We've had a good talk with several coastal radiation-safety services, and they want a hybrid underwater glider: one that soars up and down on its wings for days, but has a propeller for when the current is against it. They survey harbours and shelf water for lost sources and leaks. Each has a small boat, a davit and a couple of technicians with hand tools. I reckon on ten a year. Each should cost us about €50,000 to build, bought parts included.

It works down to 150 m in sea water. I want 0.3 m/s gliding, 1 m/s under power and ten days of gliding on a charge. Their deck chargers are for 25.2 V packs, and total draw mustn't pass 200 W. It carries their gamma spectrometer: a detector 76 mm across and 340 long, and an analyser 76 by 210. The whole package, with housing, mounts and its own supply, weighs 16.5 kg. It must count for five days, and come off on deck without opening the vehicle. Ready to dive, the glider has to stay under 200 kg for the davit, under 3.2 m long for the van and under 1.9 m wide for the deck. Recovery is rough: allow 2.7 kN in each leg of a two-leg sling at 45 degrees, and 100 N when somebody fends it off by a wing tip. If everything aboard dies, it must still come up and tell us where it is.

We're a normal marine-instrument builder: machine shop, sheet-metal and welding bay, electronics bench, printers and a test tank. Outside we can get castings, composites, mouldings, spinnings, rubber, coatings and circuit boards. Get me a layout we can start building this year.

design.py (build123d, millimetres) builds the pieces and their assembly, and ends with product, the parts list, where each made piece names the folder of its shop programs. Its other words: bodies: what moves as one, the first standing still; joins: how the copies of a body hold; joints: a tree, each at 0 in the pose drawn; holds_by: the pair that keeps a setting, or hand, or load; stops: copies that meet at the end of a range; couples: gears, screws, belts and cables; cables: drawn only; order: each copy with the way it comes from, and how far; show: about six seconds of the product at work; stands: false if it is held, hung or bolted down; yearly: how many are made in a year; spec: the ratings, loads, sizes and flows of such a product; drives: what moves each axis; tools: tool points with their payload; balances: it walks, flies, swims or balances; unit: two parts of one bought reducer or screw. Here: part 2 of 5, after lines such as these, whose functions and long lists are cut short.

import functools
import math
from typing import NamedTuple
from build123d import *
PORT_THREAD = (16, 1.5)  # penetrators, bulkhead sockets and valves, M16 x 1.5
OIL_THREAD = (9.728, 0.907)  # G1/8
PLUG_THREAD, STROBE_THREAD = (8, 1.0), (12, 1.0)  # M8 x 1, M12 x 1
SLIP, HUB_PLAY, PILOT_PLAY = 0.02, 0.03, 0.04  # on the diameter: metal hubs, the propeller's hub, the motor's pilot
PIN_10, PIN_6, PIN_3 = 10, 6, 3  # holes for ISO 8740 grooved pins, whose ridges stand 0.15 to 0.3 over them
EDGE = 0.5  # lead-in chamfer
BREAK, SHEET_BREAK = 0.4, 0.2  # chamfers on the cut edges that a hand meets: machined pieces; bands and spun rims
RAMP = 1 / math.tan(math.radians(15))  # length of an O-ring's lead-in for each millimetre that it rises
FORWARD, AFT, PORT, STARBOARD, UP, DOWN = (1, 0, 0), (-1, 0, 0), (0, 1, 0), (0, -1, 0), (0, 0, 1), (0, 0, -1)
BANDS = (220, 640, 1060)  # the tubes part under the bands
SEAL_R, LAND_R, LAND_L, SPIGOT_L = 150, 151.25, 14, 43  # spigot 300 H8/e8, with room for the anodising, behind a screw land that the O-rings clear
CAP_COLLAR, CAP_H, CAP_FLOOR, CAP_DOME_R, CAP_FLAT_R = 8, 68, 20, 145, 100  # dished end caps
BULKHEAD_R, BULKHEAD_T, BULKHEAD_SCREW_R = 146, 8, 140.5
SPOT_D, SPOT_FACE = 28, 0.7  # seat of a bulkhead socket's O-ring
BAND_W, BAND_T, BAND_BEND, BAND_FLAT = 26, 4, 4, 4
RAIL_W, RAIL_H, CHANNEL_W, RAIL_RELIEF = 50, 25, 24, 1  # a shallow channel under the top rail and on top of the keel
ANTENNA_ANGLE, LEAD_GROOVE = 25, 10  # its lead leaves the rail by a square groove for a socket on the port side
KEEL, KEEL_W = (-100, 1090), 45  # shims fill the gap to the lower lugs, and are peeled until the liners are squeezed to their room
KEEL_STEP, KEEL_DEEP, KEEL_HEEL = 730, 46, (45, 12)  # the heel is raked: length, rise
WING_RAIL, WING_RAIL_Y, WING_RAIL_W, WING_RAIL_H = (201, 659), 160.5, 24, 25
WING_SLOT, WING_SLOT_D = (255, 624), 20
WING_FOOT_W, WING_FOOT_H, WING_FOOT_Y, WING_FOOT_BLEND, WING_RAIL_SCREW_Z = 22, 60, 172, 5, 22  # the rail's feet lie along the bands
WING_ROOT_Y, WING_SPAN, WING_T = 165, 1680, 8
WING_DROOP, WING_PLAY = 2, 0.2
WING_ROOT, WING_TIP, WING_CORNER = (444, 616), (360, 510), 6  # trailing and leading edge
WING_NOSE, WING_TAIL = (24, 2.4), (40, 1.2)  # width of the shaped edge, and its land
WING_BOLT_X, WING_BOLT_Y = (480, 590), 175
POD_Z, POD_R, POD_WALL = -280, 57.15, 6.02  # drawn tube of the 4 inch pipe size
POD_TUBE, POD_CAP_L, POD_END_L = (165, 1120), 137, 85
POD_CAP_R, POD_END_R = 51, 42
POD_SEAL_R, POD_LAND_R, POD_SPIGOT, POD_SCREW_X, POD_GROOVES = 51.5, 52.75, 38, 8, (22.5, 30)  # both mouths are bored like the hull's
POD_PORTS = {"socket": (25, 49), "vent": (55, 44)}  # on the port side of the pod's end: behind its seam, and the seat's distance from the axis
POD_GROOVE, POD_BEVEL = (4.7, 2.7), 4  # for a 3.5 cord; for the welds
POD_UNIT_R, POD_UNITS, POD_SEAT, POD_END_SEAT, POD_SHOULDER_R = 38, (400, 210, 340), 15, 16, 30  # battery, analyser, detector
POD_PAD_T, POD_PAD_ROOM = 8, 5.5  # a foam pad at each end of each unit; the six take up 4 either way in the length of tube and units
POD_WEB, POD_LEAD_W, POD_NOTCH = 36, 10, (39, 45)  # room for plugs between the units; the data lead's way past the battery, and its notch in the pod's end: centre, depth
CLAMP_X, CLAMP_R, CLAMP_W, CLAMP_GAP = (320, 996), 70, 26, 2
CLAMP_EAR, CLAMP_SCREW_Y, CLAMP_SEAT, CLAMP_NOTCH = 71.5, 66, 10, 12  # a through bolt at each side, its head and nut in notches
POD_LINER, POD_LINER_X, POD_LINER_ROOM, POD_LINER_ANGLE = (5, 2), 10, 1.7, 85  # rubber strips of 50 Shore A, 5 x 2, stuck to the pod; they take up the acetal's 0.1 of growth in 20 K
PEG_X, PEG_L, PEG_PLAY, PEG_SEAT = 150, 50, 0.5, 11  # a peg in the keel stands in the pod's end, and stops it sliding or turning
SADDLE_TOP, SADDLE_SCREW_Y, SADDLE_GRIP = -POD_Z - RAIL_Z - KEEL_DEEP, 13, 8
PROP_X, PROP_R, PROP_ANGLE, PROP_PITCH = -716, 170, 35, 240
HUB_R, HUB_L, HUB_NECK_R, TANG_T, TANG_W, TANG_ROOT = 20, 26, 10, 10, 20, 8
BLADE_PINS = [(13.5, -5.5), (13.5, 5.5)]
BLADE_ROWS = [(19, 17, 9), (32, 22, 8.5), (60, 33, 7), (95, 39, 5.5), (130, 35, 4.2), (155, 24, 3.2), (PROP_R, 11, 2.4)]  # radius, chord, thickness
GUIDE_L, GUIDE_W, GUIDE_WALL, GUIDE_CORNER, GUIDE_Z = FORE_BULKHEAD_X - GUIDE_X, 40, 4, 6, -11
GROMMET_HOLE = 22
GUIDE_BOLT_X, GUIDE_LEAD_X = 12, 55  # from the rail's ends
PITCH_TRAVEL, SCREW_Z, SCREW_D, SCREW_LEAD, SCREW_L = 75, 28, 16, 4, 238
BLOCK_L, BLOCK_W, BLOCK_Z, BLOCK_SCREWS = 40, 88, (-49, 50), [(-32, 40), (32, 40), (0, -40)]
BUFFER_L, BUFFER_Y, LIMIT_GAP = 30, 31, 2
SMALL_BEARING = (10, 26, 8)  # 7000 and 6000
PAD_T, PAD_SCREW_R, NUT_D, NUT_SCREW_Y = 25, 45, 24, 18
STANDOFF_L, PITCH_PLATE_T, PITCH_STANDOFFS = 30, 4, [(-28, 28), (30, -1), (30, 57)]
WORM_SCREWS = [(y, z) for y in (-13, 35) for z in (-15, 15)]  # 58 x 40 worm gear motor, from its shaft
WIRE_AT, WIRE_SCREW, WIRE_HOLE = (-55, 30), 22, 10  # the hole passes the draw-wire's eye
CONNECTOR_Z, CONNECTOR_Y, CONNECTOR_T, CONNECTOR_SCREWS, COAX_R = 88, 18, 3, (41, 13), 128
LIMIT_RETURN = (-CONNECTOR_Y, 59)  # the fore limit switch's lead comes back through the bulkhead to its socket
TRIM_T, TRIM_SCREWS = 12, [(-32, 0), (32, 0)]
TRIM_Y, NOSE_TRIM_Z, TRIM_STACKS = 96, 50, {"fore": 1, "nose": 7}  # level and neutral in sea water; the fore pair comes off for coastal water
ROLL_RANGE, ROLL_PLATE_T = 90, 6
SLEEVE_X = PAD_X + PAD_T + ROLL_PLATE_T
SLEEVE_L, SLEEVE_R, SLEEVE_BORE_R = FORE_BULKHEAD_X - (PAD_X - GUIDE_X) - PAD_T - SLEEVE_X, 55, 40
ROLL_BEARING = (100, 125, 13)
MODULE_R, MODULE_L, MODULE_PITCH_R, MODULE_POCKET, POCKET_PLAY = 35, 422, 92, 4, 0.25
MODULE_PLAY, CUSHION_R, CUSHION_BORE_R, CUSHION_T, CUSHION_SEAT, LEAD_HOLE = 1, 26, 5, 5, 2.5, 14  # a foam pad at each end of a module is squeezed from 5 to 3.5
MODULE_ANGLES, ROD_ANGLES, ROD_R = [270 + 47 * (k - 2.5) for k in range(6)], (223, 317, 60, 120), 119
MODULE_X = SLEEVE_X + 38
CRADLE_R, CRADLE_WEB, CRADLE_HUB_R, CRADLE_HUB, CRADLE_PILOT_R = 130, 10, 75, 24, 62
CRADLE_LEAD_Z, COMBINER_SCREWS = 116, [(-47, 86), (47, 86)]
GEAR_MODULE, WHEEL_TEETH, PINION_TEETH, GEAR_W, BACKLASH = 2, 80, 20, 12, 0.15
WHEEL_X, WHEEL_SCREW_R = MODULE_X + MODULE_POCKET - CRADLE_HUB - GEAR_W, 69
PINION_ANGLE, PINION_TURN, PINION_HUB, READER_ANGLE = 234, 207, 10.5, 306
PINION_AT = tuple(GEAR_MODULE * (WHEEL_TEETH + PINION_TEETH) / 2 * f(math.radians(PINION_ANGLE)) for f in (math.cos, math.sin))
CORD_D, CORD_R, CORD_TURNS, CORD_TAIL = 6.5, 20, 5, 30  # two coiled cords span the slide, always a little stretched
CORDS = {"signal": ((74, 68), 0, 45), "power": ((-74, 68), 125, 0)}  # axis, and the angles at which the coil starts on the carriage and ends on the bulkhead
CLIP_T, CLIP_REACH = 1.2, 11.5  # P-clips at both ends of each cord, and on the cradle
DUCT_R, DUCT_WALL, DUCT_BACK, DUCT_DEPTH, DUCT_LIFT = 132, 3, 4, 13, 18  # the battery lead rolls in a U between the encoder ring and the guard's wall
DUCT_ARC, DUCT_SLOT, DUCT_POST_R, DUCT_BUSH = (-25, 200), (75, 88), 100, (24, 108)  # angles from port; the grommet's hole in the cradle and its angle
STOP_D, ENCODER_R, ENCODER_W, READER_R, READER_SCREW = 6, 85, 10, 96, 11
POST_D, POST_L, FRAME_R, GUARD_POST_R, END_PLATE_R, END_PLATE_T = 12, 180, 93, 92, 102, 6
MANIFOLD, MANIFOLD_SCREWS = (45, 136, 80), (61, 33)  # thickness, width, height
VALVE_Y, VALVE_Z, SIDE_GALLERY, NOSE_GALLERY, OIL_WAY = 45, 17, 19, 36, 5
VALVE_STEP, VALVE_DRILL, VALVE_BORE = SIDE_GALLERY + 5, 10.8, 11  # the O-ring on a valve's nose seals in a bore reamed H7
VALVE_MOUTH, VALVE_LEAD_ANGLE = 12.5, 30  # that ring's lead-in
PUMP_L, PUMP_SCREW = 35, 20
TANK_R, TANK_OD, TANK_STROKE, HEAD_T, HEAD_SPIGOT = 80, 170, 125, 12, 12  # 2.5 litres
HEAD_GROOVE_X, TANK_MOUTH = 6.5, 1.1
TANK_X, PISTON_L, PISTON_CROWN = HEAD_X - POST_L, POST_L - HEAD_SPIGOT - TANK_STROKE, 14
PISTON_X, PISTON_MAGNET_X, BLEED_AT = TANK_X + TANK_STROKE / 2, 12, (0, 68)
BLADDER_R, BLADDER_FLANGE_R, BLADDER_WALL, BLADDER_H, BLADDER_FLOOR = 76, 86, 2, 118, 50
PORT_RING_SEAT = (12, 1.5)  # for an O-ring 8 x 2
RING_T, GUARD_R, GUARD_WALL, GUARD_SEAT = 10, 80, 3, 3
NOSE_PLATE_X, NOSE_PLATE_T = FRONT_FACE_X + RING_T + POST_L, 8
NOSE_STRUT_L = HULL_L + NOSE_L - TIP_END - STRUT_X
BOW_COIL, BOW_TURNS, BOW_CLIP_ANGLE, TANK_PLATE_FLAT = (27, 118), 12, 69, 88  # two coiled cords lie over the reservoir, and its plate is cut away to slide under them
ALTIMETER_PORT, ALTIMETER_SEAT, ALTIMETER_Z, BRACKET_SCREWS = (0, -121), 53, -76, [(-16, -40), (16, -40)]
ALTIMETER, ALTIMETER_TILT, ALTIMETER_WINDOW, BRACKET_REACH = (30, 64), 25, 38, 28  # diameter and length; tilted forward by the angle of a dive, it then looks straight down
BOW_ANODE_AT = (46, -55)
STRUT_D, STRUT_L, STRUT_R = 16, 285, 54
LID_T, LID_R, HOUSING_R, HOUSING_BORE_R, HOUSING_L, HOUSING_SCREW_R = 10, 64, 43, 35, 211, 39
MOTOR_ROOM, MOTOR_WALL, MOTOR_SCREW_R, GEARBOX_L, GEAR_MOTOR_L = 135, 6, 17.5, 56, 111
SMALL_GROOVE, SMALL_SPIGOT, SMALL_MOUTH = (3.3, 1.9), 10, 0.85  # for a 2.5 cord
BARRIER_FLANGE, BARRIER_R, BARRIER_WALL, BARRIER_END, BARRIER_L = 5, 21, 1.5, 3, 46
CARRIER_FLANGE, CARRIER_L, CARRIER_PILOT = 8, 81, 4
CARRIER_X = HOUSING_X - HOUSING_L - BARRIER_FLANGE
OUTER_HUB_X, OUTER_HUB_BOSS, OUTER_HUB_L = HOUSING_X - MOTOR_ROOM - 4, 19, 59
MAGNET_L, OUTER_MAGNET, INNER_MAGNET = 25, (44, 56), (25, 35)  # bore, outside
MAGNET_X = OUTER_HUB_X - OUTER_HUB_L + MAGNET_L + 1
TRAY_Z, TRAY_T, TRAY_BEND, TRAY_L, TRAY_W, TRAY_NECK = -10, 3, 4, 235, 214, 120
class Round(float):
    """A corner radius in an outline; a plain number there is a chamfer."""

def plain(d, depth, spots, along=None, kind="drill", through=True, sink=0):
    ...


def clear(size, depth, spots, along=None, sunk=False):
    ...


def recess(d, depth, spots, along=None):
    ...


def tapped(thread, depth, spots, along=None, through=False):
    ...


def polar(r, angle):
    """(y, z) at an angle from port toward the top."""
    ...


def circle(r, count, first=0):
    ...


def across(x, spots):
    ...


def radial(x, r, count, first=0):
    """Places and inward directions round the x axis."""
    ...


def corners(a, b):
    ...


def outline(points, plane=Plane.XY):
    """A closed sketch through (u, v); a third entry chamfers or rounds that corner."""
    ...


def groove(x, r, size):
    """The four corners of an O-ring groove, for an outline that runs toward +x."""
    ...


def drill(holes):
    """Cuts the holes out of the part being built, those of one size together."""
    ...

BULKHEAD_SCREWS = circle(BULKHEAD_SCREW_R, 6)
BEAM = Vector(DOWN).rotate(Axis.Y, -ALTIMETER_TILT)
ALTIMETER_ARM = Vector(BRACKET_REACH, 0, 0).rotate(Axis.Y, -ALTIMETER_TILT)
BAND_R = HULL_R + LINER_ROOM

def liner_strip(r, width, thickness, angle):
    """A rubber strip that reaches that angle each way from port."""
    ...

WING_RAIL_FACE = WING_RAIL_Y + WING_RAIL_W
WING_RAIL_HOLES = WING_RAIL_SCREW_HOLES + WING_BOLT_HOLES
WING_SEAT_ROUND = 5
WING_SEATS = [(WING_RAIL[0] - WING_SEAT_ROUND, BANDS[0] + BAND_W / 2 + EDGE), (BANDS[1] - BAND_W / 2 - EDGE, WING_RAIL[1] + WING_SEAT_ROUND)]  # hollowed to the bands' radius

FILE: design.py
def make_wing_rail(holes=WING_RAIL_HOLES):
    aft, fore = WING_RAIL
    with BuildPart() as rail:
        with BuildSketch(Plane.XZ.offset(-WING_RAIL_FACE), mode=Mode.PRIVATE) as bar:
            with Locations(((aft + fore) / 2, 0)):
                RectangleRounded(fore - aft, WING_RAIL_H, 2)
        with BuildSketch(Plane.XZ.offset(-WING_RAIL_Y)) as plan:
            add(bar.sketch_local)
            with Locations(*[(x, 0) for x in BANDS[:2]]):
                Rectangle(WING_FOOT_W, WING_FOOT_H)
            fillet([v for v in vertices() if min(abs(v.X - x) for x in BANDS[:2]) < BAND_W / 2], WING_FOOT_BLEND)
        extrude(amount=WING_FOOT_Y - WING_RAIL_Y, dir=PORT)
        chamfer(rail.faces().filter_by(Axis.Y).edges(), BREAK)
        with BuildSketch(Plane.XZ.offset(-WING_FOOT_Y)):  # the feet's chamfers stop at their blends, where the cutter would meet the bar
            add(plan.sketch_local)
            Rectangle(2 * fore, WING_RAIL_H + 2 * WING_FOOT_BLEND, mode=Mode.INTERSECT)
        extrude(amount=BREAK, dir=STARBOARD)
        extrude(bar.sketch, WING_RAIL_FACE - WING_FOOT_Y, dir=STARBOARD)
        for start, end in WING_SEATS:
            seat, turn = BAND_R + BAND_T, Round(WING_SEAT_ROUND)
            revolve(outline([(start - turn, 0), (start - turn, seat, turn), (end + turn, seat, turn), (end + turn, 0)], Plane.XZ), Axis.X, mode=Mode.SUBTRACT)
        with BuildSketch(Plane.XZ.offset(-WING_RAIL_FACE)):
            with Locations((sum(WING_SLOT) / 2, 0)):
                SlotOverall(WING_SLOT[1] - WING_SLOT[0], WING_T + WING_PLAY)
        extrude(amount=WING_SLOT_D, mode=Mode.SUBTRACT)
        chamfer(rail.faces().sort_by(Axis.Y)[-1].edges(), BREAK)
        drill(holes)
    return rail.part


WING_PLAN = [(WING_ROOT[0], WING_ROOT_Y), (WING_ROOT[1], WING_ROOT_Y), (WING_TIP[1], WING_SPAN / 2, Round(WING_CORNER)), (WING_TIP[0], WING_SPAN / 2, Round(WING_CORNER))]
WING_HOLES = plain(6.2, WING_T, [(x, WING_BOLT_Y, WING_T / 2) for x in WING_BOLT_X], DOWN)


def wing_edges():
    """For the trailing and the leading edge: its root, its direction, the way into the wing, and the width and radius of its arc."""
    for k, (width, land) in enumerate((WING_TAIL, WING_NOSE)):
        root, drop = Vector(WING_ROOT[k], WING_ROOT_Y), (WING_T - land) / 2
        along = (Vector(WING_TIP[k], WING_SPAN / 2) - root).normalized()
        yield root, along, Vector(along.Y, -along.X) * (1 - 2 * k), width, (width**2 + drop**2) / (2 * drop)


def make_wing(holes=WING_HOLES):
    with BuildPart() as wing:
        extrude(outline(WING_PLAN), WING_T / 2, both=True)
        for root, along, inward, width, radius in wing_edges():
            with BuildSketch(Plane(root - along * 40, x_dir=inward, z_dir=along)):
                with Locations((width, 0)):
                    Rectangle(width + 2, 2 * WING_T, align=(Align.MAX, Align.CENTER))
                with BuildSketch(mode=Mode.SUBTRACT):
                    with Locations((width, WING_T / 2 - radius)):
                        Circle(radius)
                    with Locations((width, radius - WING_T / 2)):
                        Circle(radius, mode=Mode.INTERSECT)
            extrude(amount=WING_SPAN / 2, mode=Mode.SUBTRACT)
        drill(holes)
    return wing.part


# ================================================================ spectrometer pod
POD_L, POD_BORE_R = POD_TUBE[1] - POD_TUBE[0], POD_R - POD_WALL
POD_SPIGOT_R, POD_SPIGOT_LAND_R, POD_SEAT_R = POD_SEAL_R - 0.1, POD_LAND_R - 0.15, POD_UNIT_R + 0.2
POD_MOUTH_HOLES = clear(4, POD_R - POD_LAND_R, radial(POD_SCREW_X, POD_R, 4, 45), sunk=True)
POD_MIDDLE_L, AFT_MOUTH_L, FORE_MOUTH_L = CLAMP_X[1] - CLAMP_X[0], CLAMP_X[0] - POD_TUBE[0], POD_TUBE[1] - CLAMP_X[1]
POD_SPIGOT_HOLES = tapped(4, 9, radial(-POD_SCREW_X, POD_SPIGOT_LAND_R, 4, 45))
POD_SPIGOT_LINE = [
    (-POD_SPIGOT, POD_SPIGOT_R - 0.8), (3 - POD_SPIGOT, POD_SPIGOT_R), *(p for x in POD_GROOVES[::-1] for p in groove(-x, POD_SPIGOT_R, POD_GROOVE)),
    (EDGE - LAND_L, POD_SPIGOT_R), (EDGE - LAND_L, POD_SPIGOT_LAND_R), (0, POD_SPIGOT_LAND_R), (0, POD_R),
]
POD_STACK_X = POD_TUBE[0] + POD_SPIGOT - POD_END_SEAT
POD_UNIT_GAP = POD_WEB + 2 * POD_PAD_ROOM
POD_CAP_FLOOR = POD_STACK_X + sum(POD_UNITS) + 2 * (POD_UNIT_GAP + POD_PAD_ROOM) - POD_TUBE[1]
POD_END_WALL, POD_MOUTH_L = 18, POD_SPIGOT + 4
POD_END_PORTS = {  # the pod's end faces aft
    name: recess(SPOT_D, POD_R - seat, [(x, -POD_R, 0)], PORT) + tapped(PORT_THREAD, seat - POD_SHOULDER_R + 1, [(x, -seat, 0)], PORT, through=True)
    for name, (x, seat) in POD_PORTS.items()
}
POD_END_PORT_HOLES = sum(POD_END_PORTS.values(), [])
PEG_HOLE = recess(PIN_10 + PEG_PLAY, PEG_SEAT, [(POD_TUBE[0] - PEG_X, 0, POD_R)], DOWN)
POD_ANODE_HOLE = tapped(5, 10, [(POD_END_L, 0, 0)], AFT)


def make_pod_tube():  # too long to bore whole: its mouths are TIG welded on under the clamps and dressed flush
    with BuildPart() as tube:
        with BuildSketch(Plane.YZ):
            Circle(POD_R)
            Circle(POD_BORE_R, mode=Mode.SUBTRACT)
        extrude(amount=POD_MIDDLE_L)
    return tube.part


def pod_mouth(length, holes):
    """A screw land, a lead-in and the seals' bore; the far end is bevelled for its weld."""
    bore = [(0, POD_LAND_R, EDGE), (LAND_L, POD_LAND_R), (LAND_L + RAMP * (POD_LAND_R - POD_SEAL_R), POD_SEAL_R), (POD_SPIGOT + 2, POD_SEAL_R), (POD_MOUTH_L, POD_BORE_R)]
    with BuildPart() as mouth:
        revolve(outline([*bore, (length, POD_BORE_R), (length, POD_R, POD_BEVEL), (0, POD_R)]), Axis.X)
        drill(holes)
    return mouth.part


def make_aft_pod_mouth(holes=POD_MOUTH_HOLES):
    return pod_mouth(AFT_MOUTH_L, holes)


def make_fore_pod_mouth(holes=POD_MOUTH_HOLES):
    return pod_mouth(FORE_MOUTH_L, holes)


def make_pod_cap(holes=POD_SPIGOT_HOLES):
    with BuildPart() as cap:
        revolve(outline([*POD_SPIGOT_LINE, (POD_CAP_L, POD_CAP_R, Round(8)), (POD_CAP_L, 0), (POD_CAP_FLOOR, 0), (POD_CAP_FLOOR, POD_SEAT_R), (-POD_SPIGOT, POD_SEAT_R, EDGE)]), Axis.X)
        drill(holes)
    return cap.part


def make_pod_end(holes=POD_SPIGOT_HOLES + POD_END_PORT_HOLES + PEG_HOLE + POD_ANODE_HOLE, notch=True):
    floor, seat = POD_END_L - POD_END_WALL, POD_END_SEAT - POD_SPIGOT
    with BuildPart() as end:
        revolve(outline([*POD_SPIGOT_LINE, (POD_END_L, POD_END_R, Round(10)), (POD_END_L, 0), (floor, 0), (floor, POD_SHOULDER_R), (seat, POD_SHOULDER_R), (seat, POD_SEAT_R), (-POD_SPIGOT, POD_SEAT_R, EDGE)]), Axis.X)
        if notch:
            with BuildSketch(Plane.YZ.offset(-POD_SPIGOT)):
                SlotCenterPoint((POD_NOTCH[0] / 2, 0), (POD_NOTCH[0], 0), POD_LEAD_W)
            extrude(amount=POD_NOTCH[1], mode=Mode.SUBTRACT)
        drill(holes)
    return end.part


def make_pod_spacer(slot=True):
    """Plugs and spare lead lie in its bore; the leads are laid in through the slot."""
    end, web, rim = POD_WEB / 2 + POD_SEAT, POD_WEB / 2, POD_BORE_R - 0.4
    with BuildPart() as spacer:
        revolve(outline([(-web, POD_SHOULDER_R), (web, POD_SHOULDER_R), (web, POD_SEAT_R), (end, POD_SEAT_R, EDGE), (end, rim, 1), (-end, rim, 1), (-end, POD_SEAT_R, EDGE), (-web, POD_SEAT_R)]), Axis.X)
        if slot:
            Box(2 * end, POD_R, POD_LEAD_W, align=(Align.CENTER, Align.MAX, Align.CENTER), mode=Mode.SUBTRACT)
    return spacer.part


def foam_pad(r, bore_r, thickness):
    with BuildPart() as pad:
        with BuildSketch():
            Circle(r)
            Circle(bore_r, mode=Mode.SUBTRACT)
        extrude(amount=thickness)
    return pad.part


def make_pod_pad():
    return foam_pad(POD_UNIT_R, POD_SHOULDER_R, POD_PAD_T)


CLAMP_BORE_R = POD_R + POD_LINER_ROOM
SADDLE_SCREW_HOLES = clear(6, SADDLE_GRIP, [(0, y, SADDLE_TOP - SADDLE_GRIP) for y in (-SADDLE_SCREW_Y, SADDLE_SCREW_Y)], UP)
STRAP_SCREW_HOLES, STRAP_NUT_HOLES = (clear(4, CLAMP_SEAT - CLAMP_GAP / 2, [(0, y, way * CLAMP_SEAT) for y in (-CLAMP_SCREW_Y, CLAMP_SCREW_Y)], (0, 0, -way)) for way in (1, -1))
SADDLE_HOLES = SADDLE_SCREW_HOLES + STRAP_SCREW_HOLES + recess(13, SADDLE_TOP - SADDLE_GRIP - POD_R + 3, [(0, h.at[1], POD_R - 3) for h in SADDLE_SCREW_HOLES], UP)
HANGER_H = KEEL_DEEP - RAIL_H
HANGER_HOLES = clear(6, HANGER_H, [(0, y, HANGER_H) for y in (-SADDLE_SCREW_Y, SADDLE_SCREW_Y)], DOWN)


def half_clamp(way, holes):
    """The upper half, with its neck up to the keel, or the lower one."""
    with BuildPart() as half:
        with BuildSketch(Plane.YZ):
            Circle(CLAMP_R)
            RectangleRounded(2 * CLAMP_EAR, 2 * (CLAMP_SEAT + 3), 3)
            if way > 0:
                Rectangle(KEEL_W, SADDLE_TOP, align=(Align.CENTER, Align.MIN))
            fillet([v for v in vertices() if abs(math.hypot(v.X, v.Y) - CLAMP_R) < 0.01 and v.Y], 6)
            Circle(CLAMP_BORE_R, mode=Mode.SUBTRACT)
            split(bisect_by=Plane.XZ.offset(-way * CLAMP_GAP / 2), keep=Keep.BOTTOM if way > 0 else Keep.TOP)
        extrude(amount=CLAMP_W / 2, both=True)
        with BuildSketch(Plane.XY.offset(way * CLAMP_SEAT)):
            with Locations((0, CLAMP_EAR), (0, -CLAMP_EAR)):
                SlotCenterToCenter(2 * (CLAMP_EAR - CLAMP_SCREW_Y), CLAMP_NOTCH, rotation=90)
        extrude(amount=way * CLAMP_R, mode=Mode.SUBTRACT)
        drill(holes)
    return half.part


def make_pod_saddle(holes=SADDLE_HOLES):
    return half_clamp(1, holes)


def make_pod_strap(holes=STRAP_NUT_HOLES):
    return half_clamp(-1, holes)


def make_pod_liner():
    return liner_strip(POD_R, *POD_LINER, POD_LINER_ANGLE)


def make_pod_hanger(holes=HANGER_HOLES):
    with BuildPart() as hanger:
        with BuildSketch():
            RectangleRounded(CLAMP_W, KEEL_W, 4)
        extrude(amount=HANGER_H)
        drill(holes)
    return hanger.part


# ================================================================ propeller
BLADE_HOLES = plain(3.2, TANG_T, across(-TANG_T / 2, BLADE_PINS), FORWARD)


def make_blade():
    with BuildPart() as blade:
        for r, chord, thickness in BLADE_ROWS:
            twist = math.degrees(math.atan2(PROP_PITCH, 2 * math.pi * r)) if r > HUB_R else 0
            with BuildSketch(Plane.XZ.offset(-r)):
                Ellipse(thickness / 2, chord / 2, rotation=-twist)
        loft()
        with Locations((0, TANG_ROOT, 0)):
            Box(TANG_T - 0.2, HUB_R + 1 - TANG_ROOT, TANG_W, align=(Align.CENTER, Align.MIN, Align.CENTER))
        drill(BLADE_HOLES)
    return blade.part


HUB_NECK = CARRIER_X - CARRIER_L - PROP_X  # from the blades' plane forward to the rear bearing
HUB_PIN_HOLES = plain(PIN_3, HUB_L, across(HUB_L / 2, [(way * y, z) for y, z in BLADE_PINS for way in (1, -1)]), AFT, "ream")
DRIVE_SLOT = (3.1, 6.5)  # width and depth; it takes the shaft's cross pin


def make_propeller_hub(holes=HUB_PIN_HOLES, slots=True):
    bore = (SMALL_BEARING[0] + HUB_PLAY) / 2
    with BuildPart() as hub:
        revolve(outline([(-HUB_L / 2, bore), (-HUB_L / 2, HUB_R, Round(3)), (HUB_L / 2, HUB_R, Round(3)), (HUB_L / 2, HUB_NECK_R), (HUB_NECK - 1, HUB_NECK_R), (HUB_NECK - 1, 7.5), (HUB_NECK, 7.5, 0.3), (HUB_NECK, bore, 0.3)]), Axis.X)
        if slots:
            with Locations((0, TANG_ROOT + HUB_R / 2, 0), (0, -TANG_ROOT - HUB_R / 2, 0)):
                Box(TANG_T, HUB_R, 2 * HUB_R, mode=Mode.SUBTRACT)
            with Locations((HUB_NECK, 0, 0)):
                Box(2 * DRIVE_SLOT[1], DRIVE_SLOT[0], 2 * HUB_R, mode=Mode.SUBTRACT)
        drill(holes)
    return hub.part


# ================================================================ pitch slide
def plate(points, thickness, holes, windows=()):
    """A flat piece standing across the hull, from its outline in (y, z)."""
    with BuildPart() as flat:
        extrude(outline(points, Plane.YZ), thickness, dir=FORWARD)
        for (y, z), d in windows:
            with BuildSketch(Plane.YZ):
                with Locations((y, z)):
                    Circle(d / 2)
            extrude(amount=thickness, mode=Mode.SUBTRACT)
        drill(holes)
    return flat.part


def cord_end(name, on_hull, reach=CORD_TAIL):
    """(y, z) on the straight tail of a coiled cord, and the angle at which the foot of its clip points."""
    axis, *angles = CORDS[name]
    angle = angles[on_hull]
    return tuple(map(sum, zip(axis, polar(CORD_R, angle), polar(reach if on_hull else -reach, angle + 90)))), angle + 180


def clip_screws(clips):
    return [tuple(map(sum, zip(spot, polar(CLIP_REACH, foot)))) for spot, foot in clips]


CARRIAGE_CLIPS, HULL_CLIPS = ([cord_end(name, on_hull) for name in CORDS] for on_hull in (False, True))
HULL_CLIP_HOLES = tapped(4, BULKHEAD_T, across(BULKHEAD_T, clip_screws(HULL_CLIPS)), AFT, through=True)
LIMIT_AT = polar(PAD_SCREW_R, -45)  # each limit switch looks at the head of a pad screw
CONNECTOR_SPOTS = corners(*CONNECTOR_SCREWS)
TRIM_SPOTS = [(side * TRIM_Y, z) for side in (1, -1) for z, _ in TRIM_SCREWS]
BULKHEAD_SCREW_HOLES = clear(5, BULKHEAD_T, across(BULKHEAD_T, BULKHEAD_SCREWS), AFT)
BULKHEAD_HOLES = BULKHEAD_SCREW_HOLES + tapped(4, BULKHEAD_T, across(BULKHEAD_T, [(y, z + CONNECTOR_Z) for y, z in CONNECTOR_SPOTS]), AFT, through=True)
AFT_BLOCK_HOLES = clear(6, BULKHEAD_T, across(0, BLOCK_SCREWS), FORWARD)
FORE_BLOCK_HOLES = clear(6, BULKHEAD_T, across(BULKHEAD_T, BLOCK_SCREWS), AFT)
PITCH_STANDOFF_HOLES = tapped(5, BULKHEAD_T, across(0, PITCH_STANDOFFS), FORWARD, through=True)
AFT_BULKHEAD_HOLES = (
    BULKHEAD_HOLES + AFT_BLOCK_HOLES + PITCH_STANDOFF_HOLES + HULL_CLIP_HOLES
    + plain(WIRE_HOLE, BULKHEAD_T, across(0, [WIRE_AT]), FORWARD)
    + tapped(4, BULKHEAD_T, across(0, [(WIRE_AT[0], WIRE_AT[1] + z) for z in (-WIRE_SCREW, WIRE_SCREW)]), FORWARD, through=True)
)
FORE_BULKHEAD_HOLES = BULKHEAD_HOLES + FORE_BLOCK_HOLES + tapped(8, BULKHEAD_T, across(BULKHEAD_T, TRIM_SPOTS), AFT, through=True)


def bulkhead(holes, windows):
    with BuildPart() as disc:
        with BuildSketch(Plane.YZ):
            Circle(BULKHEAD_R)
            with Locations((0, CONNECTOR_Z)):
                SlotOverall(66, 28, mode=Mode.SUBTRACT)
            with Locations((0, -92)):
                SlotOverall(120, 56, mode=Mode.SUBTRACT)
            for spot, d in windows:
                with Locations(spot):
                    Circle(d / 2, mode=Mode.SUBTRACT)
        extrude(amount=BULKHEAD_T)
        drill(holes)
    return disc.part


def make_aft_bulkhead(holes=AFT_BULKHEAD_HOLES):
    return bulkhead(holes, [((0, GUIDE_Z), 28), ((0, SCREW_Z), 22), (LIMIT_AT, 10), (polar(COAX_R, ANTENNA_ANGLE), 14)])


def make_fore_bulkhead(holes=FORE_BULKHEAD_HOLES):
    return bulkhead(holes, [((-LIMIT_AT[0], LIMIT_AT[1]), 10), (LIMIT_RETURN, 10)])


CONNECTOR_SCREW_HOLES = clear(4, CONNECTOR_T, across(CONNECTOR_T, CONNECTOR_SPOTS), AFT)
CONNECTOR_SOCKET_HOLES = plain(16.25, CONNECTOR_T, across(CONNECTOR_T, [(-CONNECTOR_Y, 0), (CONNECTOR_Y, 0)]), AFT)


def make_connector_plate(holes=CONNECTOR_SCREW_HOLES + CONNECTOR_SOCKET_HOLES):
    return plate([(y, z, Round(6)) for y, z in corners(CONNECTOR_SCREWS[0] + 7, CONNECTOR_SCREWS[1] + 7)], CONNECTOR_T, holes)


TRIM_HOLES = clear(8, TRIM_T, [(0, 0, z) for z, _ in TRIM_SCREWS], FORWARD)


def make_trim_weight(holes=TRIM_HOLES):
    return plate([(-37, -78, Round(6)), (14, -78, Round(20)), (33, -20, Round(30)), (33, 20, Round(30)), (14, 78, Round(20)), (-37, 78, Round(6))], TRIM_T, holes)


GUIDE_HOLES = clear(6, GUIDE_W, [(x, -GUIDE_W / 2, 0) for x in (GUIDE_BOLT_X, GUIDE_L - GUIDE_BOLT_X)], PORT) + plain(GROMMET_HOLE, GUIDE_WALL, [(GUIDE_L - GUIDE_LEAD_X, 0, GUIDE_W / 2)], DOWN)


def make_guide_rail(holes=GUIDE_HOLES):
    with BuildPart() as rail:
        with BuildSketch(Plane.YZ):
            RectangleRounded(GUIDE_W, GUIDE_W, GUIDE_CORNER)
            RectangleRounded(GUIDE_W - 2 * GUIDE_WALL, GUIDE_W - 2 * GUIDE_WALL, GUIDE_CORNER - GUIDE_WALL, mode=Mode.SUBTRACT)
        extrude(amount=GUIDE_L)
        drill(holes)
    return rail.part


def guide_window(play=0.4):
    with BuildSketch() as window:
        with Locations((0, GUIDE_Z)):
            RectangleRounded(GUIDE_W + play, GUIDE_W + play, GUIDE_CORNER - 0.5)
    return Plane.YZ * window.sketch


CHEEK = (BLOCK_W - GUIDE_W) / 2
CROSS_BOLT_HOLE = clear(6, CHEEK, [(GUIDE_BOLT_X, -BLOCK_W / 2, GUIDE_Z)], PORT)
BUFFER_HOLES = tapped(6, 13.5, across(BLOCK_L, [(-BUFFER_Y, GUIDE_Z), (BUFFER_Y, GUIDE_Z)]), AFT)
BLOCK_HOLES = (
    CROSS_BOLT_HOLE + BUFFER_HOLES + tapped(6, CHEEK, [(GUIDE_BOLT_X, BLOCK_W / 2, GUIDE_Z)], STARBOARD, through=True)
    + tapped(6, 14, across(0, BLOCK_SCREWS), FORWARD)
    + plain(9, BLOCK_L - 16, across(0, [LIMIT_AT]), FORWARD, through=False) + tapped(PLUG_THREAD, 16, across(BLOCK_L, [LIMIT_AT]), AFT, through=True)
    + plain(20, BLOCK_L, [(0, 0, SCREW_Z)], FORWARD) + plain(SMALL_BEARING[1], 2 * SMALL_BEARING[2], [(0, 0, SCREW_Z)], FORWARD, "bore", through=False, sink=SMALL_BEARING[1] + 2 * EDGE)
)


def make_rail_block(holes=BLOCK_HOLES):
    with BuildPart() as block:
        extrude(outline([(y, z, Round(6)) for y, z in [(-BLOCK_W / 2, BLOCK_Z[0]), (BLOCK_W / 2, BLOCK_Z[0]), (BLOCK_W / 2, BLOCK_Z[1]), (-BLOCK_W / 2, BLOCK_Z[1])]], Plane.YZ), BLOCK_L, dir=FORWARD)
        extrude(guide_window(), BLOCK_L, mode=Mode.SUBTRACT)
        drill(holes)
    return block.part


PITCH_MOTOR_HOLES = clear(4, PITCH_PLATE_T, across(PITCH_PLATE_T, [(y, z + SCREW_Z) for y, z in WORM_SCREWS]), AFT)
PITCH_PLATE_HOLES = clear(5, PITCH_PLATE_T, across(0, PITCH_STANDOFFS), FORWARD)


def make_pitch_motor_plate(holes=PITCH_MOTOR_HOLES + PITCH_PLATE_HOLES):
    rim = [(-37, 6), (14, 6), (24, -10), (43, -10), (43, 66), (24, 66), (14, 50), (-37, 50)]
    return plate([(y, z, Round(5)) for y, z in rim], PITCH_PLATE_T, holes, [((0, SCREW_Z), 14)])


PAD_SCREWS = circle(PAD_SCREW_R, 4, 45)
PAD_SCREW_HOLES = clear(5, PAD_T, across(0, PAD_SCREWS), FORWARD)
PAD_HOLES = PAD_SCREW_HOLES + plain(NUT_D + 1, PAD_T, [(0, 0, SCREW_Z)], FORWARD) + tapped(5, 17, across(0, [(-NUT_SCREW_Y, SCREW_Z), (NUT_SCREW_Y, SCREW_Z)]), FORWARD)


def make_slide_pad(holes=PAD_HOLES):
    with BuildPart() as pad:
        with BuildSketch(Plane.YZ):
            Circle(SLEEVE_R)
        extrude(amount=PAD_T)
        extrude(guide_window(), PAD_T, mode=Mode.SUBTRACT)
        drill(holes)
    return pad.part


SLEEVE_HOLES = tapped(5, 12, across(0, PAD_SCREWS), FORWARD) + tapped(5, 12, across(SLEEVE_L, PAD_SCREWS), AFT)


def make_sleeve(holes=SLEEVE_HOLES):
    seat, first = ROLL_BEARING[0] / 2 + 0.01, MODULE_X - SLEEVE_X  # k5
    last = first + MODULE_L
    with BuildPart() as sleeve:
        revolve(outline([(0, SLEEVE_BORE_R), (0, seat, 1), (first, seat), (first, SLEEVE_R), (last, SLEEVE_R), (last, seat), (SLEEVE_L, seat, 1), (SLEEVE_L, SLEEVE_BORE_R)]), Axis.X)
        drill(holes)
    return sleeve.part


# ================================================================ roll drive and battery cradle
STOP_ANGLE = 90 - ROLL_RANGE - 2 * math.degrees(math.asin(STOP_D / 2 / WHEEL_SCREW_R))
STOP_SPOTS = [polar(WHEEL_SCREW_R, STOP_ANGLE), polar(WHEEL_SCREW_R, 180 - STOP_ANGLE)]
READER_SPOTS = [tuple(Vector(0, READER_R, z).rotate(Axis.X, READER_ANGLE)) for z in (-READER_SCREW, READER_SCREW)]
ROLL_MOTOR_HOLES = clear(4, ROLL_PLATE_T, across(ROLL_PLATE_T, [(y + PINION_AT[0], z + PINION_AT[1]) for y, z in WORM_SCREWS]), AFT)
READER_HOLES = clear(4, ROLL_PLATE_T, READER_SPOTS, FORWARD)
WIRE_ANCHOR = tapped(4, ROLL_PLATE_T, across(0, [WIRE_AT]), FORWARD, through=True)
CARRIAGE_CLIP_HOLES = tapped(4, ROLL_PLATE_T, across(0, clip_screws(CARRIAGE_CLIPS)), FORWARD, through=True)
DUCT_POSTS = [polar(DUCT_POST_R, angle) for angle in (0, 90, 180)]
DUCT_POST_HOLES = tapped(4, ROLL_PLATE_T, across(ROLL_PLATE_T, DUCT_POSTS), AFT, through=True)
ROLL_PLATE_HOLES = (
    ROLL_MOTOR_HOLES + READER_HOLES + WIRE_ANCHOR + CARRIAGE_CLIP_HOLES + DUCT_POST_HOLES + clear(5, ROLL_PLATE_T, across(0, PAD_SCREWS), FORWARD)
    + plain(PIN_6, ROLL_PLATE_T, across(0, STOP_SPOTS), FORWARD, "ream") + plain(6, ROLL_PLATE_T, across(0, [polar(READER_R, READER_ANGLE)]), FORWARD)
)


def make_roll_motor_plate(holes=ROLL_PLATE_HOLES):
    rim = [(-82, -40), (-82, -103), (66, -103), (82, -80), (82, -40), (108, -10), (108, 52), (52, 108), (-52, 108), (-108, 52), (-108, -10)]
    return plate([(y, z, Round(8)) for y, z in rim], ROLL_PLATE_T, holes, [((0, 0), 2 * SLEEVE_BORE_R - 4), (PINION_AT, 22)])


DUCT_SCREW_HOLES = clear(4, DUCT_BACK, across(DUCT_BACK, DUCT_POSTS), AFT, sunk=True)


def make_lead_guard(holes=DUCT_SCREW_HOLES):
    """Its back keeps the battery lead off the gears, and its wall off the hull; the lead leaves by the slot."""
    bore, rim, top = ENCODER_R + 2, DUCT_R + DUCT_WALL, DUCT_BACK + DUCT_DEPTH
    wall = [(0, bore), (0, rim), (top, rim), (top, DUCT_R), (DUCT_BACK, DUCT_R), (DUCT_BACK, bore)]
    slot = [(0, DUCT_R - CORD_D - 2), (0, DUCT_R), (DUCT_BACK, DUCT_R), (DUCT_BACK, DUCT_R - CORD_D - 2)]
    with BuildPart() as guard:
        for section, (start, end), mode in ((wall, DUCT_ARC, Mode.ADD), (slot, DUCT_SLOT, Mode.SUBTRACT)):
            revolve(outline(section, Plane.XY.rotated((start, 0, 0))), Axis.X, end - start, mode=mode)
        drill(holes)
    return guard.part

MODULE_SPOTS, ROD_SPOTS, WHEEL_SCREWS = [polar(MODULE_PITCH_R, a) for a in MODULE_ANGLES], [polar(ROD_R, a) for a in ROD_ANGLES], circle(WHEEL_SCREW_R, 6)
ROD_SCREW_HOLES = clear(6, CRADLE_WEB, across(CRADLE_WEB, ROD_SPOTS), AFT, sunk=True)  # flush, since the battery lead rolls over them
GLAND_HOLE = tapped(PORT_THREAD, CRADLE_WEB, [(CRADLE_WEB, 0, CRADLE_LEAD_Z)], AFT, through=True)
CRADLE_CLIP = [((0, ENCODER_R + CORD_D / 2 + CLIP_T + 0.3), 90)]
CRADLE_CLIP_HOLE = tapped(4, CRADLE_WEB, across(CRADLE_WEB, clip_screws(CRADLE_CLIP)), AFT, through=True)
BUSH_HOLE = plain(DUCT_BUSH[0], CRADLE_WEB, [(CRADLE_WEB, *polar(DUCT_POST_R, 180 - DUCT_BUSH[1]))], AFT)  # the aft plate faces aft
CRADLE_HOLES = (
    ROD_SCREW_HOLES + GLAND_HOLE + CRADLE_CLIP_HOLE + BUSH_HOLE + plain(LEAD_HOLE, CRADLE_WEB, across(CRADLE_WEB, MODULE_SPOTS), AFT)
    + tapped(4, 10, across(CRADLE_HUB, WHEEL_SCREWS), AFT) + tapped(4, CRADLE_WEB, across(CRADLE_WEB, COMBINER_SCREWS), AFT, through=True)
)


def make_cradle_plate(holes=CRADLE_HOLES, pockets=MODULE_SPOTS):
    """x = 0 is the face toward the battery."""
    seat, lip, floor, pilot = ROLL_BEARING[1] / 2, CRADLE_PILOT_R - 3, MODULE_POCKET + ROLL_BEARING[2], CRADLE_HUB + 4
    with BuildPart() as disc:
        hub = [(CRADLE_WEB, CRADLE_HUB_R), (CRADLE_HUB, CRADLE_HUB_R, EDGE), (CRADLE_HUB, CRADLE_PILOT_R), (pilot, CRADLE_PILOT_R, EDGE), (pilot, lip)]
        revolve(outline([(0, seat, EDGE), (0, CRADLE_R), (CRADLE_WEB, CRADLE_R, EDGE), *hub, (floor, lip), (floor, seat)]), Axis.X)
        for spot in pockets:
            for r, depth in ((MODULE_R, MODULE_POCKET), (CUSHION_R, MODULE_POCKET + CUSHION_SEAT)):
                with BuildSketch(Plane.YZ):
                    with Locations(spot):
                        Circle(r + POCKET_PLAY)
                extrude(amount=depth, mode=Mode.SUBTRACT)
        drill(holes)
    return disc.part


def make_module_pad():
    return foam_pad(CUSHION_R, CUSHION_BORE_R, CUSHION_T)


def post_holes(length, thread=6, depth=14):
    """A thread in each end."""
    return tapped(thread, depth, [(0, 0, 0)], FORWARD) + tapped(thread, depth, [(length, 0, 0)], AFT)


def post(d, length, holes):
    with BuildPart() as bar:
        revolve(outline([(0, 0), (0, d / 2, EDGE), (length, d / 2, EDGE), (length, 0)]), Axis.X)
        drill(holes)
    return bar.part


TOMMY_X = 32
ROD_L = MODULE_L - 2 * MODULE_POCKET
ROD_HOLES = post_holes(ROD_L)


def tommy_hole(d):
    """A bar through it screws the post onto its stud."""
    return plain(4, d, [(TOMMY_X, 0, d / 2)], DOWN)


def make_cradle_rod(holes=ROD_HOLES):
    return post(POST_D, ROD_L, holes)


def gear_outline(teeth):
    """Involute teeth, 20 degrees, the first on +y."""
    pitch_r = GEAR_MODULE * teeth / 2
    base, tip, root = pitch_r * math.cos(math.radians(20)), pitch_r + GEAR_MODULE, pitch_r - 1.25 * GEAR_MODULE
    involute = lambda r: math.tan(a := math.acos(min(base / r, 1))) - a
    half = lambda r: math.degrees((math.pi * GEAR_MODULE / 2 - BACKLASH) / (2 * pitch_r) + involute(pitch_r) - involute(r))
    radii = [root, (max(root, base) + pitch_r) / 2, pitch_r, (pitch_r + tip) / 2, tip]
    edges = []
    for k in range(teeth):
        a, step = 360 * k / teeth, 360 / teeth
        rise, fall = ([polar(r, a + side * half(r)) for r in radii] for side in (-1, 1))
        edges += [Edge.make_spline([Vector(p) for p in rise]), Edge.make_line(rise[-1], fall[-1]), Edge.make_spline([Vector(p) for p in fall[::-1]]), Edge.make_line(fall[0], polar(root, a + step - half(root)))]
    return Plane.YZ * Face(Wire(edges))


WHEEL_SCREW_HOLES = clear(4, GEAR_W - 4.5, across(4.5, WHEEL_SCREWS), FORWARD)
WHEEL_HOLES = WHEEL_SCREW_HOLES + recess(8, 4.5, across(0, WHEEL_SCREWS), FORWARD) + plain(PIN_6, GEAR_W, [(0, 0, WHEEL_SCREW_R)], FORWARD, "ream")


def make_roll_wheel(holes=WHEEL_HOLES, teeth=True):
    tip, bore = GEAR_MODULE * (WHEEL_TEETH / 2 + 1), CRADLE_PILOT_R + 0.05
    with BuildPart() as wheel:
        if teeth:
            extrude(gear_outline(WHEEL_TEETH), GEAR_W, dir=FORWARD)
        else:
            revolve(outline([(0, 0), (0, tip), (GEAR_W, tip), (GEAR_W, 0)]), Axis.X)
        revolve(outline([(0, 0), (0, bore + EDGE), (EDGE, bore), (GEAR_W - EDGE, bore), (GEAR_W, bore + EDGE), (GEAR_W, 0)]), Axis.X, mode=Mode.SUBTRACT)
        drill(holes)
    return wheel.part


PINION_BORE = plain(8.03, GEAR_W + PINION_HUB, [(-PINION_HUB, 0, 0)], FORWARD, "ream")
PINION_SET_HOLE = tapped(4, 6, [(-3, 10, 0)], STARBOARD, through=True)


def make_roll_pinion(holes=PINION_BORE + PINION_SET_HOLE, teeth=True):
    tip = GEAR_MODULE * (PINION_TEETH / 2 + 1)
    with BuildPart() as pinion:
        if teeth:
            extrude(gear_outline(PINION_TEETH), GEAR_W, dir=FORWARD)
        else:
            revolve(outline([(0, 0), (0, tip), (GEAR_W, tip), (GEAR_W, 0)]), Axis.X)
        revolve(outline([(-PINION_HUB, 0), (-PINION_HUB, 10, EDGE), (0, 10), (0, 0)]), Axis.X)
        drill(holes)
    return pinion.part


# ================================================================ buoyancy engine
# Lower nose gallery: pump outlet, check valve, relief valve. Upper nose gallery: tank port, pump inlet, return valve.
# Port side gallery: check valve, bladder port, return valve. Starboard side gallery: relief valve to the tank port.
VALVES = {"check": (VALVE_Y, -VALVE_Z), "relief": (-VALVE_Y, -VALVE_Z), "return": (VALVE_Y, VALVE_Z)}
TANK_PORT, PUMP_PORTS = (-VALVE_Y, VALVE_Z), [(0, VALVE_Z), (0, -VALVE_Z)]
MANIFOLD_SCREW_HOLES = clear(6, MANIFOLD[0], across(0, corners(*MANIFOLD_SCREWS)), FORWARD)
NOSE_GALLERIES = [((NOSE_GALLERY, side * MANIFOLD[1] / 2, z), (0, -side, 0)) for side in (1, -1) for z in (-VALVE_Z, VALVE_Z)]  # from both sides into the pump's ports
SIDE_GALLERIES = [((SIDE_GALLERY, y, MANIFOLD[2] / 2), DOWN) for y in (-VALVE_Y, VALVE_Y)]
GALLERIES = [h._replace(depth=depth) for spots, depth in ((NOSE_GALLERIES, MANIFOLD[1] / 2 - 1), (SIDE_GALLERIES, MANIFOLD[2] / 2 + VALVE_Z)) for h in tapped(PLUG_THREAD, 9.5, spots)]
MANIFOLD_HOLES = (
    MANIFOLD_SCREW_HOLES + GALLERIES
    + [h._replace(depth=VALVE_STEP, kind="flat") for h in tapped(PORT_THREAD, 14, across(0, VALVES.values()), FORWARD)]
    + recess(VALVE_DRILL, NOSE_GALLERY + 4.5, across(0, VALVES.values()), FORWARD)
    + tapped(OIL_THREAD, 9.5, across(0, [TANK_PORT]), FORWARD)
    + plain(8, NOSE_GALLERY + 4.5, across(0, [TANK_PORT]), FORWARD, through=False)
    + plain(OIL_WAY + 1, NOSE_GALLERY + 3.5, across(0, PUMP_PORTS), FORWARD, through=False) + recess(*PORT_RING_SEAT, across(0, PUMP_PORTS), FORWARD)
    + tapped(4, 12, across(0, corners(PUMP_SCREW, PUMP_SCREW)), FORWARD)
    + plain(OIL_WAY - 1, MANIFOLD[0] - SIDE_GALLERY, [(MANIFOLD[0], VALVE_Y, 0)], AFT, through=False) + recess(*PORT_RING_SEAT, [(MANIFOLD[0], VALVE_Y, 0)], AFT)
)


def make_manifold(holes=MANIFOLD_HOLES):
    lead_in = (VALVE_MOUTH - VALVE_BORE) / 2 / math.tan(math.radians(VALVE_LEAD_ANGLE))
    seal_bore = outline([(VALVE_STEP, 0), (VALVE_STEP, VALVE_MOUTH / 2), (VALVE_STEP + lead_in, VALVE_BORE / 2), (NOSE_GALLERY, VALVE_BORE / 2), (NOSE_GALLERY, 0)], Plane.XZ)
    with BuildPart() as manifold:
        add(plate([(y, z, 2) for y, z in corners(MANIFOLD[1] / 2, MANIFOLD[2] / 2)], MANIFOLD[0], holes))
        for at in across(0, VALVES.values()):
            revolve(Pos(at) * seal_bore, Axis(at, FORWARD), mode=Mode.SUBTRACT)
    return manifold.part


POST_HOLES = post_holes(POST_L) + tommy_hole(POST_D)


def make_frame_post(holes=POST_HOLES):
    return post(POST_D, POST_L, holes)


FRAME_SPOTS = circle(FRAME_R, 4, 45)
BOW_CLIP_HOLES = tapped(4, 8, [((HEAD_T / 2, *polar(END_PLATE_R, angle)), (0, *polar(-1, angle))) for angle in (BOW_CLIP_ANGLE, 180 - BOW_CLIP_ANGLE)])
HEAD_HOLES = (
    clear(6, HEAD_T, across(HEAD_T, FRAME_SPOTS), AFT) + BOW_CLIP_HOLES
    + tapped(OIL_THREAD, 9.5, across(HEAD_T, [TANK_PORT]), AFT) + tapped(PLUG_THREAD, 9.5, across(HEAD_T, [BLEED_AT]), AFT)
    + plain(OIL_WAY, HEAD_T + HEAD_SPIGOT, across(HEAD_T, [TANK_PORT, BLEED_AT]), AFT)
)
TANK_SEAL_R, TANK_GROOVE = TANK_R - 0.05, (4.7, 2.8)


def make_reservoir_head(holes=HEAD_HOLES):
    with BuildPart() as head:
        spigot = [(-HEAD_SPIGOT, 0), (-HEAD_SPIGOT, TANK_SEAL_R - EDGE), (2 - HEAD_SPIGOT, TANK_SEAL_R), *groove(-HEAD_GROOVE_X, TANK_SEAL_R, TANK_GROOVE), (0, TANK_SEAL_R)]
        revolve(outline([*spigot, (0, END_PLATE_R, EDGE), (HEAD_T, END_PLATE_R, EDGE), (HEAD_T, 0)]), Axis.X)
        drill(holes)
    return head.part


def make_reservoir_barrel(bore=TANK_R):
    """The bore is honed to Ra 0.2 for the piston's O-ring, and polished again after hard anodising."""
    mouth = TANK_R + TANK_MOUTH
    with BuildPart() as barrel:
        revolve(outline([(0, mouth), (RAMP * (mouth - bore), bore), (POST_L - RAMP * (mouth - bore), bore), (POST_L, mouth), (POST_L, TANK_OD / 2), (0, TANK_OD / 2)]), Axis.X)
    return barrel.part


PISTON_R, PISTON_GROOVE_X = TANK_R - 0.35, PISTON_L - 10  # the acetal has room to swell when warm
PISTON_GROOVE, MAGNET_GROOVE, MAGNET_STRIP = (4.7, 2.45), (5.4, 3.3), (5, 3)
PISTON_ANCHOR = tapped(4, 9.5, [(PISTON_L - PISTON_CROWN, 0, 0)], FORWARD)


def make_piston(holes=PISTON_ANCHOR):
    floor = PISTON_L - PISTON_CROWN
    with BuildPart() as piston:
        revolve(outline([(0, PISTON_R, 1), *groove(PISTON_MAGNET_X, PISTON_R, MAGNET_GROOVE), *groove(PISTON_GROOVE_X, PISTON_R, PISTON_GROOVE), (PISTON_L, PISTON_R, 1), (PISTON_L, 0), (floor, 0), (floor, PISTON_R - 9, Round(4)), (0, PISTON_R - 9, EDGE)]), Axis.X)
        drill(holes)
    return piston.part


def end_plate(thickness, holes, windows, flat=None):
    with BuildPart() as disc:
        with BuildSketch(Plane.YZ):
            Circle(END_PLATE_R)
            with Locations(*windows):
                Circle(18, mode=Mode.SUBTRACT)
            if flat:
                split(bisect_by=Plane.XZ.offset(-flat), keep=Keep.TOP)
        extrude(amount=thickness)
        drill(holes)
    return disc.part


TANK_PLATE_SCREW_HOLES = clear(6, END_PLATE_T, across(0, FRAME_SPOTS), FORWARD)
TANK_PLATE_HOLES = TANK_PLATE_SCREW_HOLES + plain(WIRE_HOLE, END_PLATE_T, [(0, 0, 0)], FORWARD) + tapped(4, END_PLATE_T, [(0, 0, z) for z in (-WIRE_SCREW, WIRE_SCREW)], FORWARD, through=True)


def make_reservoir_plate(holes=TANK_PLATE_HOLES):
    return end_plate(END_PLATE_T, holes, circle(48, 4, 45), TANK_PLATE_FLAT)


def make_bladder():
    r, t, h, floor = BLADDER_R, BLADDER_WALL, BLADDER_H, BLADDER_FLOOR
    wet = [(0, BLADDER_FLANGE_R), (3, BLADDER_FLANGE_R), (3, r), (h, r - 2, Round(7)), (h, r - 18, Round(7)), (floor, r - 20, Round(8)), (floor, 0)]
    oily = [(floor - t, 0), (floor - t, r - 20 + t, Round(8 + t)), (h - t, r - 18 + t, Round(7 - t)), (h - t, r - 2 - t, Round(7 - t)), (0, r - t)]
    with BuildPart() as bladder:
        revolve(outline(wet + oily), Axis.X)
    return bladder.part


GUARD_SPOTS = circle(GUARD_POST_R, 4)
BLADDER_RING_HOLES = clear(6, RING_T, across(RING_T, circle(GUARD_POST_R, 12)), AFT)


def make_bladder_ring(holes=BLADDER_RING_HOLES):
    squeeze, bore, seat = 2.4, BLADDER_R + 0.5, RING_T - GUARD_SEAT
    with BuildPart() as ring:
        revolve(outline([(0, BLADDER_FLANGE_R + 0.2), (0, CAP_FLAT_R), (RING_T, CAP_FLAT_R, EDGE), (RING_T, GUARD_R + 0.3), (seat, GUARD_R + 0.3), (seat, bore), (squeeze, bore, Round(1)), (squeeze, BLADDER_FLANGE_R + 0.2)]), Axis.X)
        drill(holes)
    return ring.part


GUARD_L = POST_L + GUARD_SEAT
GUARD_HOLES = plain(12, GUARD_WALL, [spot for k in (1, 2, 3) for spot in radial(GUARD_L * k / 4, GUARD_R, 4)])


def make_bladder_guard(holes=GUARD_HOLES):
    with BuildPart() as guard:
        with BuildSketch(Plane.YZ):
            Circle(GUARD_R)
            Circle(GUARD_R - GUARD_WALL, mode=Mode.SUBTRACT)
        extrude(amount=GUARD_L)
        drill(holes)
    return guard.part


NOSE_PLATE_SCREW_HOLES = clear(6, NOSE_PLATE_T, across(NOSE_PLATE_T, GUARD_SPOTS), AFT)
NOSE_STRUT_HOLE = clear(10, NOSE_PLATE_T, [(0, 0, 0)], FORWARD)
NOSE_PLATE_HOLES = (
    NOSE_PLATE_SCREW_HOLES + NOSE_STRUT_HOLE + tapped(5, NOSE_PLATE_T, across(NOSE_PLATE_T, [*BRACKET_SCREWS, BOW_ANODE_AT]), AFT, through=True)
    + tapped(8, NOSE_PLATE_T, across(NOSE_PLATE_T, [(y, NOSE_TRIM_Z) for y, _ in TRIM_SCREWS]), AFT, through=True)
)


def make_nose_plate(holes=NOSE_PLATE_HOLES):
    return end_plate(NOSE_PLATE_T, holes, [polar(50, angle) for angle in (-15, 195)])


NOSE_STRUT_D = 22
NOSE_STRUT_HOLES = post_holes(NOSE_STRUT_L, 10, 20) + tommy_hole(NOSE_STRUT_D)


def make_nose_strut(holes=NOSE_STRUT_HOLES):
    return post(NOSE_STRUT_D, NOSE_STRUT_L, holes)


BRACKET_W, BRACKET_H, BRACKET_L = 50, 45, BRACKET_REACH + 18
BRACKET_SCREW_HOLES = clear(5, TRAY_T, across(TRAY_T, [(y, z - ALTIMETER_Z) for y, z in BRACKET_SCREWS]), AFT)
BRACKET_HOLES = BRACKET_SCREW_HOLES + plain(16.5, TRAY_T + 1, [ALTIMETER_ARM], -BEAM)


def make_altimeter_bracket():
    end, corner = polar(BRACKET_L, ALTIMETER_TILT), TRAY_T * math.tan(math.radians(45 + ALTIMETER_TILT / 2))
    tip = tuple(map(sum, zip(end, polar(TRAY_T, 90 + ALTIMETER_TILT))))
    with BuildPart() as bracket:
        extrude(outline([(0, 0, Round(TRAY_BEND + TRAY_T)), end, tip, (TRAY_T, corner, Round(TRAY_BEND)), (TRAY_T, BRACKET_H), (0, BRACKET_H)], Plane.XZ), BRACKET_W / 2, both=True)
        drill(BRACKET_HOLES)
    return bracket.part


# ================================================================ thruster
STRUT_SPOTS, HOUSING_SCREWS = circle(STRUT_R, 4, 45), circle(HOUSING_SCREW_R, 6)
STRUT_HOLES = post_holes(STRUT_L) + tommy_hole(STRUT_D)
SMALL_SPIGOT_R = HOUSING_BORE_R - 0.04


def make_thruster_strut(holes=STRUT_HOLES):
    return post(STRUT_D, STRUT_L, holes)


LID_SCREW_HOLES = clear(4, LID_T, across(-LID_T, HOUSING_SCREWS), FORWARD)
LID_STRUT_HOLES = clear(6, LID_T, across(0, STRUT_SPOTS), AFT)
LID_PORT = tapped(PORT_THREAD, LID_T + SMALL_SPIGOT, [(-LID_T, 0, 0)], FORWARD, through=True)


def make_thruster_lid(holes=LID_SCREW_HOLES + LID_STRUT_HOLES + LID_PORT):
    spigot = [(0, SMALL_SPIGOT_R), *groove(SMALL_SPIGOT / 2, SMALL_SPIGOT_R, SMALL_GROOVE), (SMALL_SPIGOT, SMALL_SPIGOT_R, 1), (SMALL_SPIGOT, 0)]
    with BuildPart() as lid:
        revolve(outline([(-LID_T, 0), (-LID_T, LID_R, EDGE), (0, LID_R, EDGE), *spigot]), Axis.X)
        drill(holes)
    return lid.part


MOTOR_SCREWS, MOTOR_PILOT_R = circle(MOTOR_SCREW_R, 4, 45), 12
MOTOR_SCREW_HOLES = clear(4, MOTOR_WALL, across(MOTOR_ROOM + MOTOR_WALL, MOTOR_SCREWS), AFT)
HOUSING_HOLES = MOTOR_SCREW_HOLES + tapped(4, 12, across(0, HOUSING_SCREWS), FORWARD) + tapped(4, 13.5, across(HOUSING_L, HOUSING_SCREWS), AFT)


def make_thruster_housing(holes=HOUSING_HOLES):
    r, wall, pilot = HOUSING_BORE_R, MOTOR_ROOM + MOTOR_WALL, MOTOR_PILOT_R + PILOT_PLAY / 2
    inside = [(HOUSING_L, r + SMALL_MOUTH), (HOUSING_L - RAMP * SMALL_MOUTH, r), (wall, r), (wall, pilot), (MOTOR_ROOM, pilot), (MOTOR_ROOM, r), (RAMP * SMALL_MOUTH, r), (0, r + SMALL_MOUTH)]
    with BuildPart() as housing:
        revolve(outline([(0, HOUSING_R, EDGE), (HOUSING_L, HOUSING_R, EDGE), *inside]), Axis.X)
        drill(holes)
    return housing.part


BARRIER_HOLES = clear(4, BARRIER_FLANGE, across(BARRIER_FLANGE, HOUSING_SCREWS), AFT)
BARRIER_BORE_R = BARRIER_R - BARRIER_WALL


def make_pressure_barrier(holes=BARRIER_HOLES):
    can = [(-BARRIER_L, 0), (-BARRIER_L, BARRIER_R, 1), (-SMALL_SPIGOT, BARRIER_R), (-SMALL_SPIGOT, SMALL_SPIGOT_R, 1), *groove(-SMALL_SPIGOT / 2, SMALL_SPIGOT_R, SMALL_GROOVE), (0, SMALL_SPIGOT_R)]
    with BuildPart() as barrier:
        revolve(outline([*can, (0, HOUSING_R), (BARRIER_FLANGE, HOUSING_R, EDGE), (BARRIER_FLANGE, BARRIER_BORE_R, EDGE), (BARRIER_END - BARRIER_L, BARRIER_BORE_R), (BARRIER_END - BARRIER_L, 0)]), Axis.X)
        drill(holes)
    return barrier.part


MOTOR_SHAFT_R, MOTOR_KEY, KEYWAY_R = 5, 3, 6.4  # DIN 6885 key 3 x 3 on a 10 mm shaft


def make_outer_magnet_hub(keyway=True):
    seat, bore = OUTER_MAGNET[1] / 2 + 0.04, MOTOR_SHAFT_R + SLIP / 2
    with BuildPart() as hub:
        cup = [(OUTER_HUB_BOSS - 6, 11), (OUTER_HUB_BOSS - 6, seat + 4, EDGE), (OUTER_HUB_L, seat + 4, EDGE), (OUTER_HUB_L, seat, EDGE), (OUTER_HUB_L - 1 - MAGNET_L, seat), (OUTER_HUB_L - 1 - MAGNET_L, seat - 2), (OUTER_HUB_BOSS, seat - 2)]
        revolve(outline([(0, bore, 0.3), (0, 11, EDGE), *cup, (OUTER_HUB_BOSS, bore)]), Axis.X)
        if keyway:
            Box(OUTER_HUB_BOSS, KEYWAY_R, MOTOR_KEY, align=(Align.MIN, Align.MIN, Align.CENTER), mode=Mode.SUBTRACT)
    return hub.part


INNER_HUB_L = MAGNET_X - CARRIER_X + 2
